**Background**

Builders of camera gimbals, scanners and low rotary stages want a direct-drive motor that disappears into their own machine. They already have a bearing, a housing and a drive. We will sell them a frameless axial flux motor kit from our catalogue: a wound stator and a magnet rotor, supplied as two loose rings. Cables or optics pass through the middle.

We are a small precision motor workshop. Assembly is by hand, and the volume can't carry dedicated press tools.

**Goals**

- 0.38 N m continuously, up to 2,571 rpm, from a 24 V DC bus at 135 W input.
- 1.13 N m for 3 s when accelerating.
- Smooth slow motion: cogging below 1 mN m.
- Rotor angle reported to the drive for commutation, on 3.3 V logic.
- Works cost of at most €160 a kit.

**Constraints**

- 500 kits a year.
- At most 11 mm between the two mounting seats. Connections may reach past the seats locally.
- Central opening of at least 70 mm.
- Everything, connections included, within a 135 mm circle.
- At most 200 g for both rings.
- The magnetic pull between the rings goes into the customer's thin bearing and must stay below 50 N.
- Ambient and mounting seat from -50 to 70 °C, in open air without a cover.
- The customer's three phase leads are 20 AWG, about 2 mm over the insulation. A 10 N tug on one must not reach its soldered joint.
- RoHS compliant.

## Design

## What the ratings ask of the winding

5.64 A at 24 V makes 135 W, so 0.38 N m needs 0.38 / 5.64 = 0.067 N m/A. The peak then takes 1.13 / 0.067 = 17 A.

At 2,571 rpm the shaft delivers 0.38 × 269 rad/s = 102 W. That leaves 33 W for all losses, so copper section matters more than anything else in the 11 mm.

## Flat, smooth and light on the bearing

| Choice | Alternative | Why it loses |
|---|---|---|
| Coils without iron teeth | Toothed stator | Iron would sit 0.66 mm from the magnets. Even at 0.6 T the pull is 0.6² × 2,516 mm² / 2µ₀ = 360 N, against 50 N allowed. Teeth also cog. |
| One rotor, iron behind the coils | A rotor on each side | Swapping the 1.54 mm backing for a second gap, ring and set of the same magnets gives 13.0 mm. Thinner magnets could save that height, but the stator would still have no back face to shed its heat through. |
| 24 poles | 12 poles | Each pole carries twice the flux, so both iron rings double: 3.4 mm more, 13.2 mm in all. |
| Wound wire | Coils etched in a board | Twelve layers of 70 µm copper fill 31% of the coil height, before gaps between tracks. Wire fills 65% of its band, with less than half the loss. |

Leaving out the back iron would cost about a quarter of the torque per ampere, by estimate.

The stack from the rotor's seat is: ring 2, glue 0.05, magnets 2, gap 0.66, coils 2.75, board 0.8, backing 1.54. The total is 9.8 mm. The 77 mm bore leaves 3.5 mm for a hub wall round a 70 mm passage.

## Eighteen coils on four poles to three

Coils stand 20° apart, which is 240 electrical degrees with 12 pole pairs. All are therefore wound alike, and every third belongs to one phase. Six in series make a phase, and the phases meet in a star.

Each coil has 23.7 turns of 0.5 mm wire, five layers of five levels, pressed to a 0.55 mm pitch. With two phases live and an effective field of about 0.3 T:

12 × 23.7 × 2 × 0.3 T × 0.009 m × 0.0445 m = 0.068 N m/A.

A coil holds about 1 m of wire, or 0.088 ohm. Twelve coils and their tracks come to 1.07 ohm.

## Carrying flux without making drag

The rotor ring takes about 0.7 T from the magnets: 0.7 × 5.8 × 9 / (12.5 × 2) = 1.5 T. At 1.5 mm thick it would reach 1.95 T and saturate.

The stator iron sees 514 Hz, so it is four 0.35 mm sheets with 71 radial slots against eddy currents. Alternate sheets are turned over, which puts each slot midway between those of the next sheet, and the flux crosses there. The number 71 shares no factor with 24, which keeps cogging down.

## Finding the rotor's angle

A 3 × 3 mm magnetic sensor sits on a tab at radius 54.1 and reads the stray field at the magnets' rim. No separate encoder magnet is needed. I estimate 25 mT radially and 18 mT along the rim; the sensor needs 15. The iron behind it is cut back 5.5 mm so that it doesn't draw this field away. The signal repeats twelve times a turn, which suits commutation but gives no absolute shaft position.

## Getting the heat into the seat

Coils are bedded in resin on the board, and the board is bonded to the iron through a 0.1 mm film. I estimate 0.8 K/W from winding to seat. With warm magnets, rated torque takes 6.2 A: 6.2² × 1.49 ohm = 57 W, plus 3.5 W of eddy losses, gives 48 K. On a 70 °C seat the winding runs near 120 °C. A thermistor behind the coil next to the sensor tells the drive when to cut back.

## Making 500 without press tools

| Piece | Count | Material | Process |
|---|---|---|---|
| Stator board | 1 | FR4, two heavy copper layers | Etched and routed; sensor, thermistor and header soldered on |
| Coil | 18 | Enamelled copper | Wound on a mandrel, pressed, baked |
| Solder joint | 36 | Tin solder, Sn96.5Ag3Cu0.5 | By hand |
| Window fill | 18 | Black epoxy | Poured |
| Insulating film | 1 | Heat-conducting glass-epoxy prepreg | Laser cut uncured, then cured in the stack |
| Back iron lamination | 4 | Electrical steel M270-35A | Laser cut |
| Rotor ring | 1 | Mild steel S235, nickel plated | Turned from tube, ground |
| Magnet | 24 | NdFeB N50SH, nickel plated | Bought to drawing |

The cost aim rules out a lamination die: at €5,000 it would add €10 to each of the first year's kits. Laser cutting also makes the slots and the sensor cutback at no tooling cost. The board replaces hand wiring between 36 coil ends.

Magnets are glued. At full speed each pulls outward with 0.00155 kg × 0.0445 m × 269² = 5 N over 92 mm² of flat face, about 54 kPa of shear. The bonds between the slotted sheets carry peak torque at about 8 kPa.

## Leads and the host's seat

The kit has no cables. The phase tab has three 2.8 mm holes through which the host's leads are threaded before they reach their pads. A keyed ten-pin header on the back of the sensor tab carries sensor and thermistor.

The stator is bonded into a non-magnetic recess, 104.2 mm across and 2.5 mm deep, with openings for both tabs and a through window for the header. The rotor centres on its H7 bore. The host shims the gap to 0.66 mm, which absorbs the scatter of the layers.

## Assembly and service

1. Solder sensor, thermistor and header to the board. Stack laminations, film and board on a 77 mm mandrel and cure them in a press.
2. Set the coils with pegs in their windows, and glue them under a flat plate.
3. Solder both ends of each coil. Measure each phase now, while the joints can be reached.
4. Pour the windows, no higher than the coils' face. Once they have set, brush thin epoxy varnish on the iron's cut edges, at most 0.02 mm thick on the rim, which must still enter the host's recess.
5. Glue every second magnet to the ring, then the opposite ones between them.
6. Spin the pair on a test spindle, set the sensor's zero, and pack the rings apart.

A filled stator can't be repaired; either ring is replaced whole.

## Check against the brief

| Target | Verdict |
|---|---|
| 0.38 N m continuous, 70 °C seat | 120 °C winding by estimate; to be tested |
| 2,571 rpm at 0.38 N m on 24 V | Missed. 18.1 V back-EMF + 0.6 V for eddy losses + 6.0 V resistive drop = 24.7 V, before the drop in the inductance. Estimated 2,350 rpm cold, 2,100 hot; 28 V reaches full speed |
| 135 W | Met cold at the 2,350 rpm that 24 V reaches: 93.5 W at the shaft + 34 W in the copper + 3.5 W of eddy losses = 131 W. Missed at full speed, about 140 W, and hot, up to 24 × 6.2 = 149 W. Fewer turns don't help, so the buyer must say whether 102 + 57 + 3.5 = 163 W will do, hot at full speed |
| 1.13 N m for 3 s | Missed on 24 V. At standstill 17 A allows 1.41 ohm, reached at about 100 °C, after some 1.9 s from 25 °C; once the rotor turns, back-EMF shortens this. From 120 °C the winding stands 17 A for only 1 s, which the drive must enforce, and with warm magnets that gives 17 × 0.38 / 6.2 = 1.04 N m; the buyer must say whether that will do |
| Cogging below 1 mN m | Estimated below 0.1; to be tested |
| Angle on 3.3 V logic | Provided; field margin to be tested |
| 11 mm between seats | Met, 9.8; the header reaches past the stator's seat |
| 70 mm opening | Met, 77 |
| 135 mm circle | Met, 124 over the tabs |
| 200 g | Met, about 170 g estimated |
| Pull below 50 N | Not shown. 42 N estimated, taken as at 20 °C; magnets gain about 0.12% per kelvin of cooling, so at -50 °C it is 42 × 1.084² = 49 N, too close for an estimate. To be tested cold; if it is too high, the gap must be shimmed wider, at the cost in torque given below |
| -50 to 70 °C, open air | Missed by the sensor, rated to -40 °C; one rated to -50 °C must replace it, perhaps at a higher price, and whether any such sensor reads this field is still to be found out. The cut edges of the stator iron would rust if bare, so they are varnished; rust is still to be tested, above all inside the slots |
| 20 AWG leads, 10 N tug | Leads fit; tug to be tested, as friction alone holds a threaded lead. 1.46 mm of board lies outside the outer holes; tabs 1 mm shorter would leave only 0.46 mm |
| RoHS | Solder is lead-free; declarations for bought parts still to be collected |
| 500 a year, by hand | No press tools needed; labour not costed, with 9,000 coils to wind and 18,000 joints to solder |
| €160 | Not costed. Laser-cut iron, a two-layer board and the missing encoder magnet serve it |

Speed and peak both need fewer turns of thicker wire. Even at standstill the 1 s pulse from 120 °C takes 29 V by its end, so 23.7 × 24 / 29 = 19.6 turns is the most; the count has to be worked out once the buyer says up to what speed the peak must hold, and the drive must then give at least 17 × 29 / 24 = 20.5 A. Coils without teeth have little inductance, about 0.15 mH in the present ones, where 60 kHz holds the ripple to 24 / (4 × 0.15 × 60) = 0.67 A. With the new turns it is at most 0.15 × (19.6 / 23.7)² = 0.10 mH, so for the same share of the current the drive should switch at 60 × 23.7 / 19.6 = 73 kHz or more. Each 0.1 mm of extra gap costs about 3.5% of the torque. The host must clamp the header's lead beside the plug.

The model that follows still has the present coils and sensor. Release waits for the new ones, with the coils' heating and the sensor's field tested, for the table's other tests, costs and declarations, and for the buyer's three answers.

design.py (build123d, millimetres) builds the pieces and their assembly, and ends with product, the parts list, where each made piece names the folder of its shop programs. Its other words: bodies: what moves as one, the first standing still; joins: how the copies of a body hold; joints: a tree, each at 0 in the pose drawn; cables: drawn only; order: each copy with the way it comes from, and how far; show: about six seconds of the product at work; stands: false if it is held, hung or bolted down; mounted: what a wall, door or bench holds; hosted: borne by the machine named in part_of; part_of: the larger machine; in_place: wound, tied or threaded where it sits; yearly: how many are made in a year; spec: the ratings, loads, sizes and flows of such a product; drives: what moves each axis; tolerances: datums, sizes and fits that matter, by piece.

FILE: design.py
"""Frameless slotless axial flux motor kit, 104 x 77 x 9.8: a wound stator and a magnet rotor, sold as two loose rings."""

import math

from build123d import *


BORE = 77
LENGTH = 9.8

# Rotor
RING_D = 102
RING_T = 2
RING_CHAMFER = 0.3
POLES = 24
MAGNET_OD = 98
MAGNET_ID = 80
MAGNET_T = 2
MAGNET_SEAM = 0.15
MAGNET_EDGE = 0.3
MAGNET_BOND = 0.05  # glue line

# Stator board. The sensor tab points along +y; angles run counter-clockwise from +x, seen from the coils.
STATOR_D = 104
BOARD_T = 0.8
TAB_TIP_R = 62
TAB_CORNER = 1.5
TAB_ROOT = 3
SENSOR_TAB_ANGLE = 90
SENSOR_TAB_W = 19
PHASE_TAB_ANGLE = 187.5
PHASE_TAB_W = 13.6
PHASES = 3
PHASE_PITCH = 4
PHASE_PAD = (2.2, 3.2)
PHASE_PAD_AT = 53
LEAD_HOLE_D = 2.8  # strain relief for the host's 20 AWG leads
LEAD_HOLE_AT = 59
HEADER_AT = (-3.7, 54.5)  # keyed 2 x 5 box header, Harwin Gecko G125, its tails toward the rotor; the body is on the back
HEADER_PITCH = 1.25
HEADER_PINS = (5, 2)
HEADER_HOLE_D = 0.55
SENSOR_ANGLE = 85  # angle sensor in a 3 x 3 QFN, in line with coil 6
SENSOR_AT = 54.1
CAPACITOR_AT = (2, 54.8)
THERMISTOR_AT = (1.5, 50.2)
TEST_PAD_D = 0.8
TEST_PADS = {"MOSI": (3.3, 58.3), "SCLK": (6.5, 56.2), "MISO": (7.4, 54.3), "CS": (7.2, 52.6)}

# Coil: self-bonding enamelled wire on a trapezoid mandrel. It is drawn about the motor's axis, its centre line along +y.
COILS = 18
COIL_PITCH = 360 / COILS
FIRST_COIL_ANGLE = 185
COIL_INNER = 38.6
COIL_OUTER = 51
COIL_SEAM = 0.2  # room for two coils of the thickest wire, even unpressed
WIRE_D = 0.5  # IEC 60317-38 grade 1B, class 200, 0.541 to 0.568 overall; only the copper is drawn
WIRE_PITCH = 0.55  # pressed to size while the bonding coat is soft; the enamel under it measures 0.544 at most
LAYERS = 5
LEVELS = 5  # wires above each other in a layer
MANDREL_CORNER = 0.5
LEAD_BEND = 1.6
LEAD_LAYER = -2  # the inner lead runs free round the window, two wires inside the first layer
LEAD_DROP = [(1.9, 0.2), (1.6, 0)]  # where the outer lead leaves the top level and reaches the board, from its joint's middle
WINDOW_JOINT_AT = 43.5
RIM_JOINT_AT = 51  # in the notch between two coils
BAND = LAYERS * WIRE_PITCH
COIL_H = LEVELS * WIRE_PITCH
RIGHT, OUTER, LEFT, INNER = range(4)  # the coil's sides, in the order of winding

# Solder on each end of a coil
JOINT_L = 2.2
JOINT_W = 1
JOINT_H = 0.75
JOINT_ROUND = 0.4
LEAD_TIP = 0.6  # past the joint's middle

# Resin in a coil's window: it wets the shoulder of the first wire and sinks toward the middle
LIP_H = 0.12
LIP_SLOPE = 65
MENISCUS = [(0.05, 0), (0.8, 0.45), (2.1, 0.7)]  # distance from the wire, depth below the coil's face

# Flux return behind the board
FILM_T = 0.1  # over the tracks, once it is cured and its resin has filled the gaps between them
FILM_BORE = BORE + 0.4  # room for the resin that is squeezed out
FILM_MARGIN = 0.5  # inside the rim, and past the iron's edge in the relief
LAMINATIONS = 4
LAMINATION_T = 0.35
LAMINATION_PITCH = LAMINATION_T + 0.01  # with its glue line
SLOTS = 71  # against eddy currents; no factor in common with the poles, so no cogging
SLOT_W = 0.4
SLOT_DEPTH = 11
RELIEF_DEPTH = 5.5  # behind the sensor, where iron would draw its field away; it also clocks the stack
RELIEF_R = 30  # so long that the pulls on its two ends cancel
BACKING = FILM_T + LAMINATIONS * LAMINATION_PITCH

# The stator is bonded by its back into the host's non-magnetic recess, 104.2 across and 2.5 deep. This centres iron and board by
# their rims, its two openings key the tabs, and a through window of 12 x 7 at HEADER_AT clears header and plug
# The host shims the rotor to the gap, 0.66, which takes up the scatter of the layers. Each 0.1 more costs 3.5% of the torque.
AIR_GAP = LENGTH - RING_T - MAGNET_BOND - MAGNET_T - COIL_H - BOARD_T - BACKING

# Speed: on 24 V rated torque lasts to 2350 rpm cold and 2100 hot, after the drop in the inductance and 3.5 W of eddy currents.
# Heat: 0.8 K/W from winding to seat. On a seat at 70 C rated torque takes 6.2 A, as the magnets are warm, and brings the winding
#   to 120 C. Wire and resin are class H or better, board and film have a Tg of 170 C. The drive limits I2t, and cuts back when
#   the thermistor reads 110 C.
# Peak: 17 A gives 1.14 N m, at under 10% duty. It may last 3 s from 25 C or 1 s from 120 C, and leaves the winding under 170 C.
#   24 V holds it for 1.9 s from 25 C; the hottest pulse needs 29 V.
VOLTS = 24
RATED_AMPS = 5.64
RATED_TORQUE = 0.38
PEAK_TORQUE = 1.13
RATED_RPM = 2571

FITTED = False
ROTOR_CLOCK = 4.3
STATOR_CLOCK = -60
STATOR_LEAN = 18
STATOR_XY = (2.4, 11)
if FITTED:
    STATOR = Pos(0, 0, LENGTH - BACKING) * Rot(180, 0, 0)
else:
    lean = math.radians(STATOR_LEAN)
    STATOR = Pos(*STATOR_XY, STATOR_D / 2 * math.cos(lean) + BACKING * math.sin(lean)) * Rot(90 - STATOR_LEAN, 0, 0) * Rot(0, 0, STATOR_CLOCK)


def spoke(angle):
    """The frame whose +y points outward at that angle."""
    return Rot(0, 0, angle - 90)


def coil_angle(k):
    """The coils follow each other clockwise from the phase tab, phases U, V and W in turn."""
    return FIRST_COIL_ANGLE - k * COIL_PITCH


# The solder joints in the coil's frame; the wire enters each from +x.
WINDOW_JOINT = Pos(0, WINDOW_JOINT_AT)
RIM_JOINT = Rot(0, 0, COIL_PITCH / 2) * Pos(0, RIM_JOINT_AT)
# The relief's centre in the frame of film and laminations, whose +y points at the sensor.
RELIEF = Pos(0, STATOR_D / 2 - RELIEF_DEPTH + RELIEF_R)


def side_line(side, inset):
    """A side of the coil, inset from its outline, as (a, b, c) of a x + b y = c."""
    half = math.radians(COIL_PITCH / 2)
    return {
        RIGHT: (math.cos(half), -math.sin(half), -COIL_SEAM / 2 - inset),
        OUTER: (0, 1, COIL_OUTER - inset),
        LEFT: (-math.cos(half), -math.sin(half), -COIL_SEAM / 2 - inset),
        INNER: (0, 1, COIL_INNER + inset),
    }[side]


def crossing(first, second):
    (a, b, c), (d, e, f) = first, second
    return (c * e - b * f) / (a * e - b * d), (a * f - c * d) / (a * e - b * d)


def wire_line(side, layer):
    return side_line(side, BAND - (layer + 0.5) * WIRE_PITCH)


def winding():
    """The wire's centre line from the window joint to the rim joint, as (corner, bend radius).

    Layers climb and descend in turn. Each changes level on a side of its own, and
    steps outward at the corner before that side, so that no two wires cross."""
    low, top = WIRE_PITCH / 2, COIL_H - WIRE_PITCH / 2
    tightest = MANDREL_CORNER + WIRE_PITCH / 2
    path = [
        (Vector(-LEAD_TIP, WINDOW_JOINT_AT, low), 0),
        (Vector(*crossing((0, 1, WINDOW_JOINT_AT), wire_line(RIGHT, LEAD_LAYER)), low), LEAD_BEND),
        (Vector(*crossing(wire_line(RIGHT, LEAD_LAYER), wire_line(OUTER, LEAD_LAYER)), low), LEAD_BEND),
        (Vector(*crossing(wire_line(OUTER, LEAD_LAYER), wire_line(LEFT, 0)), low), tightest),
    ]
    side, layer, level = LEFT, 0, 0
    while (side, layer, level) != (OUTER, LAYERS - 1, LEVELS - 1):
        ahead = (side + 1) % 4
        full = level == (0 if layer % 2 else LEVELS - 1)
        next_layer = layer + (full and ahead == (OUTER - layer) % 4)
        corner = Vector(*crossing(wire_line(side, layer), wire_line(ahead, next_layer)), low + level * WIRE_PITCH)
        path.append((corner, tightest + layer * WIRE_PITCH))
        side, layer = ahead, next_layer
        if side == (OUTER - layer) % 4:
            level += -1 if layer % 2 else 1
    path += [((RIM_JOINT * Pos(*at, height)).position, tightest) for at, height in zip(LEAD_DROP, (top, low))]
    path.append(((RIM_JOINT * Pos(-LEAD_TIP, 0, low)).position, 0))
    return path


def bent(path):
    """Straights and arcs through a list of (corner, bend radius)."""
    with BuildLine(mode=Mode.PRIVATE) as line:
        at = path[0][0]
        for (before, _), (corner, radius), (after, _) in zip(path, path[1:], path[2:]):
            arriving, leaving = (corner - before).normalized(), (after - corner).normalized()
            setback = radius * math.tan(math.radians(arriving.get_angle(leaving)) / 2)
            Line(at, corner - arriving * setback)
            at = corner + leaving * setback
            TangentArc(corner - arriving * setback, at, tangent=arriving)
        Line(at, path[-1][0])
    return line.wire()


def window(inset=0):
    """The coil's window, or a smaller and rounder outline inside it."""
    with BuildSketch(mode=Mode.PRIVATE) as outline:
        Polygon(*[crossing(side_line(s, BAND + inset), side_line((s + 1) % 4, BAND + inset)) for s in range(4)], align=None)
        fillet(outline.vertices(), MANDREL_CORNER + inset / 4)
    return outline.sketch


def solder_bead():
    with BuildPart(mode=Mode.PRIVATE) as bead:
        with BuildSketch():
            SlotOverall(JOINT_L, JOINT_W)
        extrude(amount=JOINT_H)
        fillet(bead.edges().group_by(Axis.Z)[-1], JOINT_ROUND)
    return bead.part


def make_rotor_ring():
    """Closes the flux behind the magnets; its back and bore seat on the host's hub."""
    with BuildPart() as ring:
        with BuildSketch():
            Circle(RING_D / 2)
            Circle(BORE / 2, mode=Mode.SUBTRACT)
        extrude(amount=RING_T)
        chamfer(ring.edges().filter_by(GeomType.CIRCLE), RING_CHAMFER)
    return ring.part


def make_magnet():
    """An arc segment about the motor's axis, magnetised through its thickness, north toward +z."""
    with BuildPart() as magnet:
        with BuildSketch():
            Circle(MAGNET_OD / 2)
            Circle(MAGNET_ID / 2, mode=Mode.SUBTRACT)
            half = math.radians(180 / POLES)
            apex = MAGNET_SEAM / 2 / math.sin(half)
            spread = MAGNET_OD * math.tan(half)
            Polygon((apex, 0), (apex + MAGNET_OD, -spread), (apex + MAGNET_OD, spread), align=None, mode=Mode.INTERSECT)
        extrude(amount=MAGNET_T / 2, both=True)
        fillet(magnet.edges(), MAGNET_EDGE)
    return magnet.part


def board_outline():
    with BuildSketch(mode=Mode.PRIVATE) as outline:
        for angle, width in ((SENSOR_TAB_ANGLE, SENSOR_TAB_W), (PHASE_TAB_ANGLE, PHASE_TAB_W)):
            with Locations(spoke(angle) * Pos(0, STATOR_D / 2)):
                Rectangle(width, STATOR_D - BORE)
        Circle(TAB_TIP_R, mode=Mode.INTERSECT)
        Circle(STATOR_D / 2)
        for reach, radius in ((TAB_TIP_R, TAB_CORNER), (STATOR_D / 2, TAB_ROOT)):
            flank_ends = outline.edges().filter_by(GeomType.LINE).vertices()
            fillet([v for v in flank_ends if math.isclose(Vector(v).length, reach, abs_tol=0.01)], radius)
        Circle(BORE / 2, mode=Mode.SUBTRACT)
    return outline.sketch


def make_stator_board():
    """Carries the coils, links them into three phases, and holds the angle sensor."""
    with BuildPart() as board:
        extrude(board_outline(), amount=BOARD_T)
        with Locations(spoke(PHASE_TAB_ANGLE) * Pos(0, LEAD_HOLE_AT)), GridLocations(PHASE_PITCH, 0, PHASES, 1):
            Hole(LEAD_HOLE_D / 2)
        with Locations(HEADER_AT), GridLocations(HEADER_PITCH, HEADER_PITCH, *HEADER_PINS):
            Hole(HEADER_HOLE_D / 2)
    return board.part


def make_coil():
    """One length of wire, wound and bonded, with both its leads."""
    with BuildPart() as coil:
        path = bent(winding())
        with BuildSketch(Plane(origin=path @ 0, z_dir=path % 0)):
            Circle(WIRE_D / 2)
        sweep(path=path, clean=False)
    return coil.part


def make_solder_joint():
    with BuildPart() as joint:
        add(solder_bead())
        with BuildSketch(Plane.YZ.offset(-LEAD_TIP)):
            SlotCenterToCenter(WIRE_PITCH, WIRE_D, rotation=90)
        extrude(amount=JOINT_L, mode=Mode.SUBTRACT)
    return joint.part


def make_window_fill():
    """Resin that locks a coil to the board, buries its inner lead and leads its heat away."""
    with BuildPart() as fill:
        extrude(window(), amount=COIL_H - LIP_H)
        extrude(fill.faces().sort_by(Axis.Z)[-1], amount=LIP_H, taper=-LIP_SLOPE)
        loft([Pos(0, 0, COIL_H - depth) * window(inset) for inset, depth in MENISCUS], mode=Mode.SUBTRACT)
        # The resin closes round the lead; its way is drawn square
        lead = bent([(Vector(corner.X, corner.Y), radius) for corner, radius in winding()[:5]])
        with BuildSketch(Plane.YZ.offset(-LEAD_TIP)), Locations((WINDOW_JOINT_AT, 0)):
            Rectangle(WIRE_PITCH, 2 * WIRE_PITCH)
        sweep(path=lead, mode=Mode.SUBTRACT)
        with Locations(WINDOW_JOINT):
            add(solder_bead(), mode=Mode.SUBTRACT)
    return fill.part


def make_insulating_film():
    """Cured between board and iron: it carries the torque and the heat, and keeps the tracks from the iron."""
    with BuildPart() as film:
        with BuildSketch():
            Circle(STATOR_D / 2 - FILM_MARGIN)
            Circle(FILM_BORE / 2, mode=Mode.SUBTRACT)
            with Locations(RELIEF):
                Circle(RELIEF_R - FILM_MARGIN, mode=Mode.SUBTRACT)
        extrude(amount=FILM_T)
    return film.part


def make_back_iron_lamination():
    """Closes the flux behind the coils; the outermost one seats in the host's housing."""
    with BuildPart() as lamination:
        with BuildSketch():
            Circle(STATOR_D / 2)
            Circle(BORE / 2, mode=Mode.SUBTRACT)
            with Locations(RELIEF):
                Circle(RELIEF_R, mode=Mode.SUBTRACT)
            # The slots start a quarter of their pitch off the relief's middle
            with PolarLocations(STATOR_D / 2, SLOTS, start_angle=90 + 360 / SLOTS / 4):
                SlotOverall(2 * SLOT_DEPTH, SLOT_W, mode=Mode.SUBTRACT)
        extrude(amount=LAMINATION_T)
    return lamination.part


if __name__ == "__main__":
    rotor_ring, magnet, stator_board, coil = make_rotor_ring(), make_magnet(), make_stator_board(), make_coil()
    solder_joint, window_fill, film, lamination = make_solder_joint(), make_window_fill(), make_insulating_film(), make_back_iron_lamination()
    # Every second magnet is turned over, so that north and south face the coils in turn.
    poles = [Pos(0, 0, RING_T + MAGNET_BOND + MAGNET_T / 2) * Rot(0, 0, ROTOR_CLOCK + (k + 0.5) * 360 / POLES) * Rot(180 * (k % 2), 0, 0) for k in range(POLES)]
    seats = [STATOR * Pos(0, 0, BOARD_T) * spoke(coil_angle(k)) for k in range(COILS)]
    # Every second lamination is turned over, so that the flux passes each slot in the sheets next to it.
    behind = STATOR * spoke(SENSOR_ANGLE) * Pos(0, 0, -FILM_T)
    stack = [behind * Pos(0, 0, LAMINATION_T / 2 - (k + 1) * LAMINATION_PITCH) * Rot(0, 180 * (k % 2), 0) * Pos(0, 0, -LAMINATION_T / 2) for k in range(LAMINATIONS)]
    assembly = Compound(children=[
        STATOR * stator_board,  # Stator board-1
        *[seat * coil for seat in seats],  # Coil
        *[seat * WINDOW_JOINT * solder_joint for seat in seats],  # Solder joint
        *[seat * RIM_JOINT * solder_joint for seat in seats],  # Solder joint
        *[seat * window_fill for seat in seats],  # Window fill
        behind * film,  # Insulating film-1
        *[place * lamination for place in stack],  # Back iron lamination
        Location() * rotor_ring,  # Rotor ring-1
        *[pole * magnet for pole in poles],  # Magnet
    ])


def copies(name, count):
    return [f"{name}-{k + 1}" for k in range(count)]


coils, fills, magnets = copies("Coil", COILS), copies("Window fill", COILS), copies("Magnet", POLES)
solder = copies("Solder joint", 2 * COILS)
backing = ["Insulating film-1", *copies("Back iron lamination", LAMINATIONS)]
front, up = list(Plane(STATOR).z_dir), [0, 0, 1]

product = {
    "name": "Frameless axial flux motor kit",
    "yearly": 500,
    "pieces": {
        "Stator board": {"folder": "stator_board", "material": "FR4", "finish": "#0c9a52 plastic"},
        "Coil": {"folder": "coil", "material": "copper", "finish": "#e8941c enamelled copper"},
        "Solder joint": {"bought": "solder Sn96.5Ag3Cu0.5", "material": "tin", "finish": "tin", "grams": 0.007},
        "Window fill": {"bought": "black epoxy potting resin, class H, 1.2 W/m K", "material": "epoxy", "finish": "#14181e gloss plastic", "grams": 0.28},
        "Insulating film": {"folder": "insulating_film", "material": "phenolic laminate", "finish": "light grey plastic"},
        "Back iron lamination": {"folder": "back_iron_lamination", "material": "electrical steel M270-35A", "finish": "steel"},
        "Rotor ring": {"folder": "rotor_ring", "material": "mild steel S235", "finish": "nickel"},
        "Magnet": {"bought": "NdFeB arc segment N50SH, 98 x 80 x 2, 15 degrees, axial, nickel plated", "material": "NdFeB", "finish": "nickel", "grams": 1.55},
    },
    "bodies": {"stator": ["Stator board-1", *coils, *solder, *fills, *backing], "rotor": ["Rotor ring-1", *magnets]},
    "joins": [
        *[[c, "Stator board-1", "glue"] for c in coils],  # bedded in the same resin as fills the windows
        *[[s, c, "solder"] for s, c in zip(solder, 2 * coils)],
        *[[s, "Stator board-1", "solder"] for s in solder],
        *[[f, c, "glue"] for f, c in zip(fills, coils)],
        *[[f, "Stator board-1", "glue"] for f in fills],
        *[[a, b, "glue"] for a, b in zip(backing, ["Stator board-1", *backing])],  # epoxy, cured hot: 8 kPa of shear at peak torque
        *[[m, "Rotor ring-1", "glue"] for m in magnets],
    ],
    # The kit has no bearing: the host carries both rings, and the rotor turns in the host, not on the stator.
    "joints": [{"name": "rotor", "type": "hinge", "on": "stator", "moves": "rotor", "at": [0, 0, 0], "axis": up, "hosted": True}],
    "drives": [{"joint": "rotor", "by": ["Coil-1", "Magnet-1"], "rated": RATED_TORQUE, "peak": PEAK_TORQUE, "speed": RATED_RPM * 6, "brake": False}],
    "order": [
        {"group": "rotor", "steps": [
            {"put": ["Rotor ring-1"]},
            {"put": magnets[::2], "from": up, "travel": 10},
            {"put": magnets[1::2], "from": up, "travel": 10},
        ]},
        {"group": "stator", "steps": [
            # On a fixture: a mandrel of 77 g6 and a ring of 104.1 centre the layers, a block in the relief clocks iron and film,
            # and a pin in the middle lead hole clocks the board. All cure together in a press at 160 C.
            {"put": [backing[-1]]},
            *[{"put": [layer], "from": front, "travel": 10} for layer in [*backing[-2::-1], "Stator board-1"]],
            # Pegs in the windows set the coils, the mandrel keeps them out of the bore, and a flat plate levels them while the glue cures.
            {"put": coils[::2], "from": front, "travel": 10},
            {"put": coils[1::2], "from": front, "travel": 10},
            {"put": solder, "from": front, "travel": 10},  # melted onto the tinned leads with an iron, on a hot plate
            {"put": fills, "in_place": "poured"},  # then the iron's cut edges are varnished
        ]},
        # The pair is spun on a test spindle, where the sensor's trim and zero are written through the test pads.
        {"put": ["@rotor"]},
        {"put": ["@stator"], "from": up, "travel": 20},
    ],
    "show": [{"move": {"rotor": 50}, "seconds": 1}, {"move": {"rotor": -20}, "seconds": 1}, {"move": {"rotor": 500}, "seconds": 4, "steady": True}],
    # Rails, both from the host's drive. The kit is sold without leads.
    #   Motor: three phases from a 24 V bus, 5.64 A lasting, 17 A peak; 20 AWG leads through the phase tab's holes to the pads J2.
    #   Sensor U1: 3.3 V, 20 mA, on the keyed header J1, which returns A, B, index and SPI. The host clamps the lead beside the plug.
    #   U1 sees 25 mT radially and 18 along the rim; it needs 15, and keeps that with magnets at 100 C and the rotor 0.15 off centre.
    #   Its side-shaft trim makes that field round. Coil 6 adds 0.15 mT/A, which shifts the reading by 0.2 degrees of the shaft
    #   at rated current; the drive may subtract it.
    #   Thermistor RT1: 10 k to ground, on J1; the drive's input pulls it up.
    "cables": [],
    "tolerances": {
        "Rotor ring": {
            "general": "ISO 2768-mK",
            "datums": [[(BORE + RING_D) / 4, 0, 0], [BORE / 2, 0, RING_T / 2]],
            "features": [{"at": [BORE / 2, 0, RING_T / 2], "size": "H7"}, {"at": [(BORE + RING_D) / 4, 0, RING_T], "place": 0.02}],
        },
        # Cured on the fixture, no layer stands into the bore, and all go into the host's recess.
        **{name: {
            "general": "ISO 2768-mK",
            "datums": [[0, -(BORE + RING_D) / 4, 0], [0, -BORE / 2, thickness / 2]],
            "features": [{"at": [0, -BORE / 2, thickness / 2], "size": "H11"}, {"at": [0, -STATOR_D / 2, thickness / 2], "size": "h11", "position": 0.15}],
        } for name, thickness in (("Stator board", BOARD_T), ("Back iron lamination", LAMINATION_T))},
    },
    "stands": False,
    "mounted": [backing[-1]],
    "part_of": "gimbal or rotary stage",
    "spec": {
        "grams": 165,
        "volts": VOLTS,
        "watts": round(VOLTS * RATED_AMPS),
        "rpm": RATED_RPM,
        "celsius": [-50, 70],  # the motor's range; the sensor is rated only down to -40
        "loads": [{"joint": "rotor", "newton_metres": PEAK_TORQUE}],
    },
}
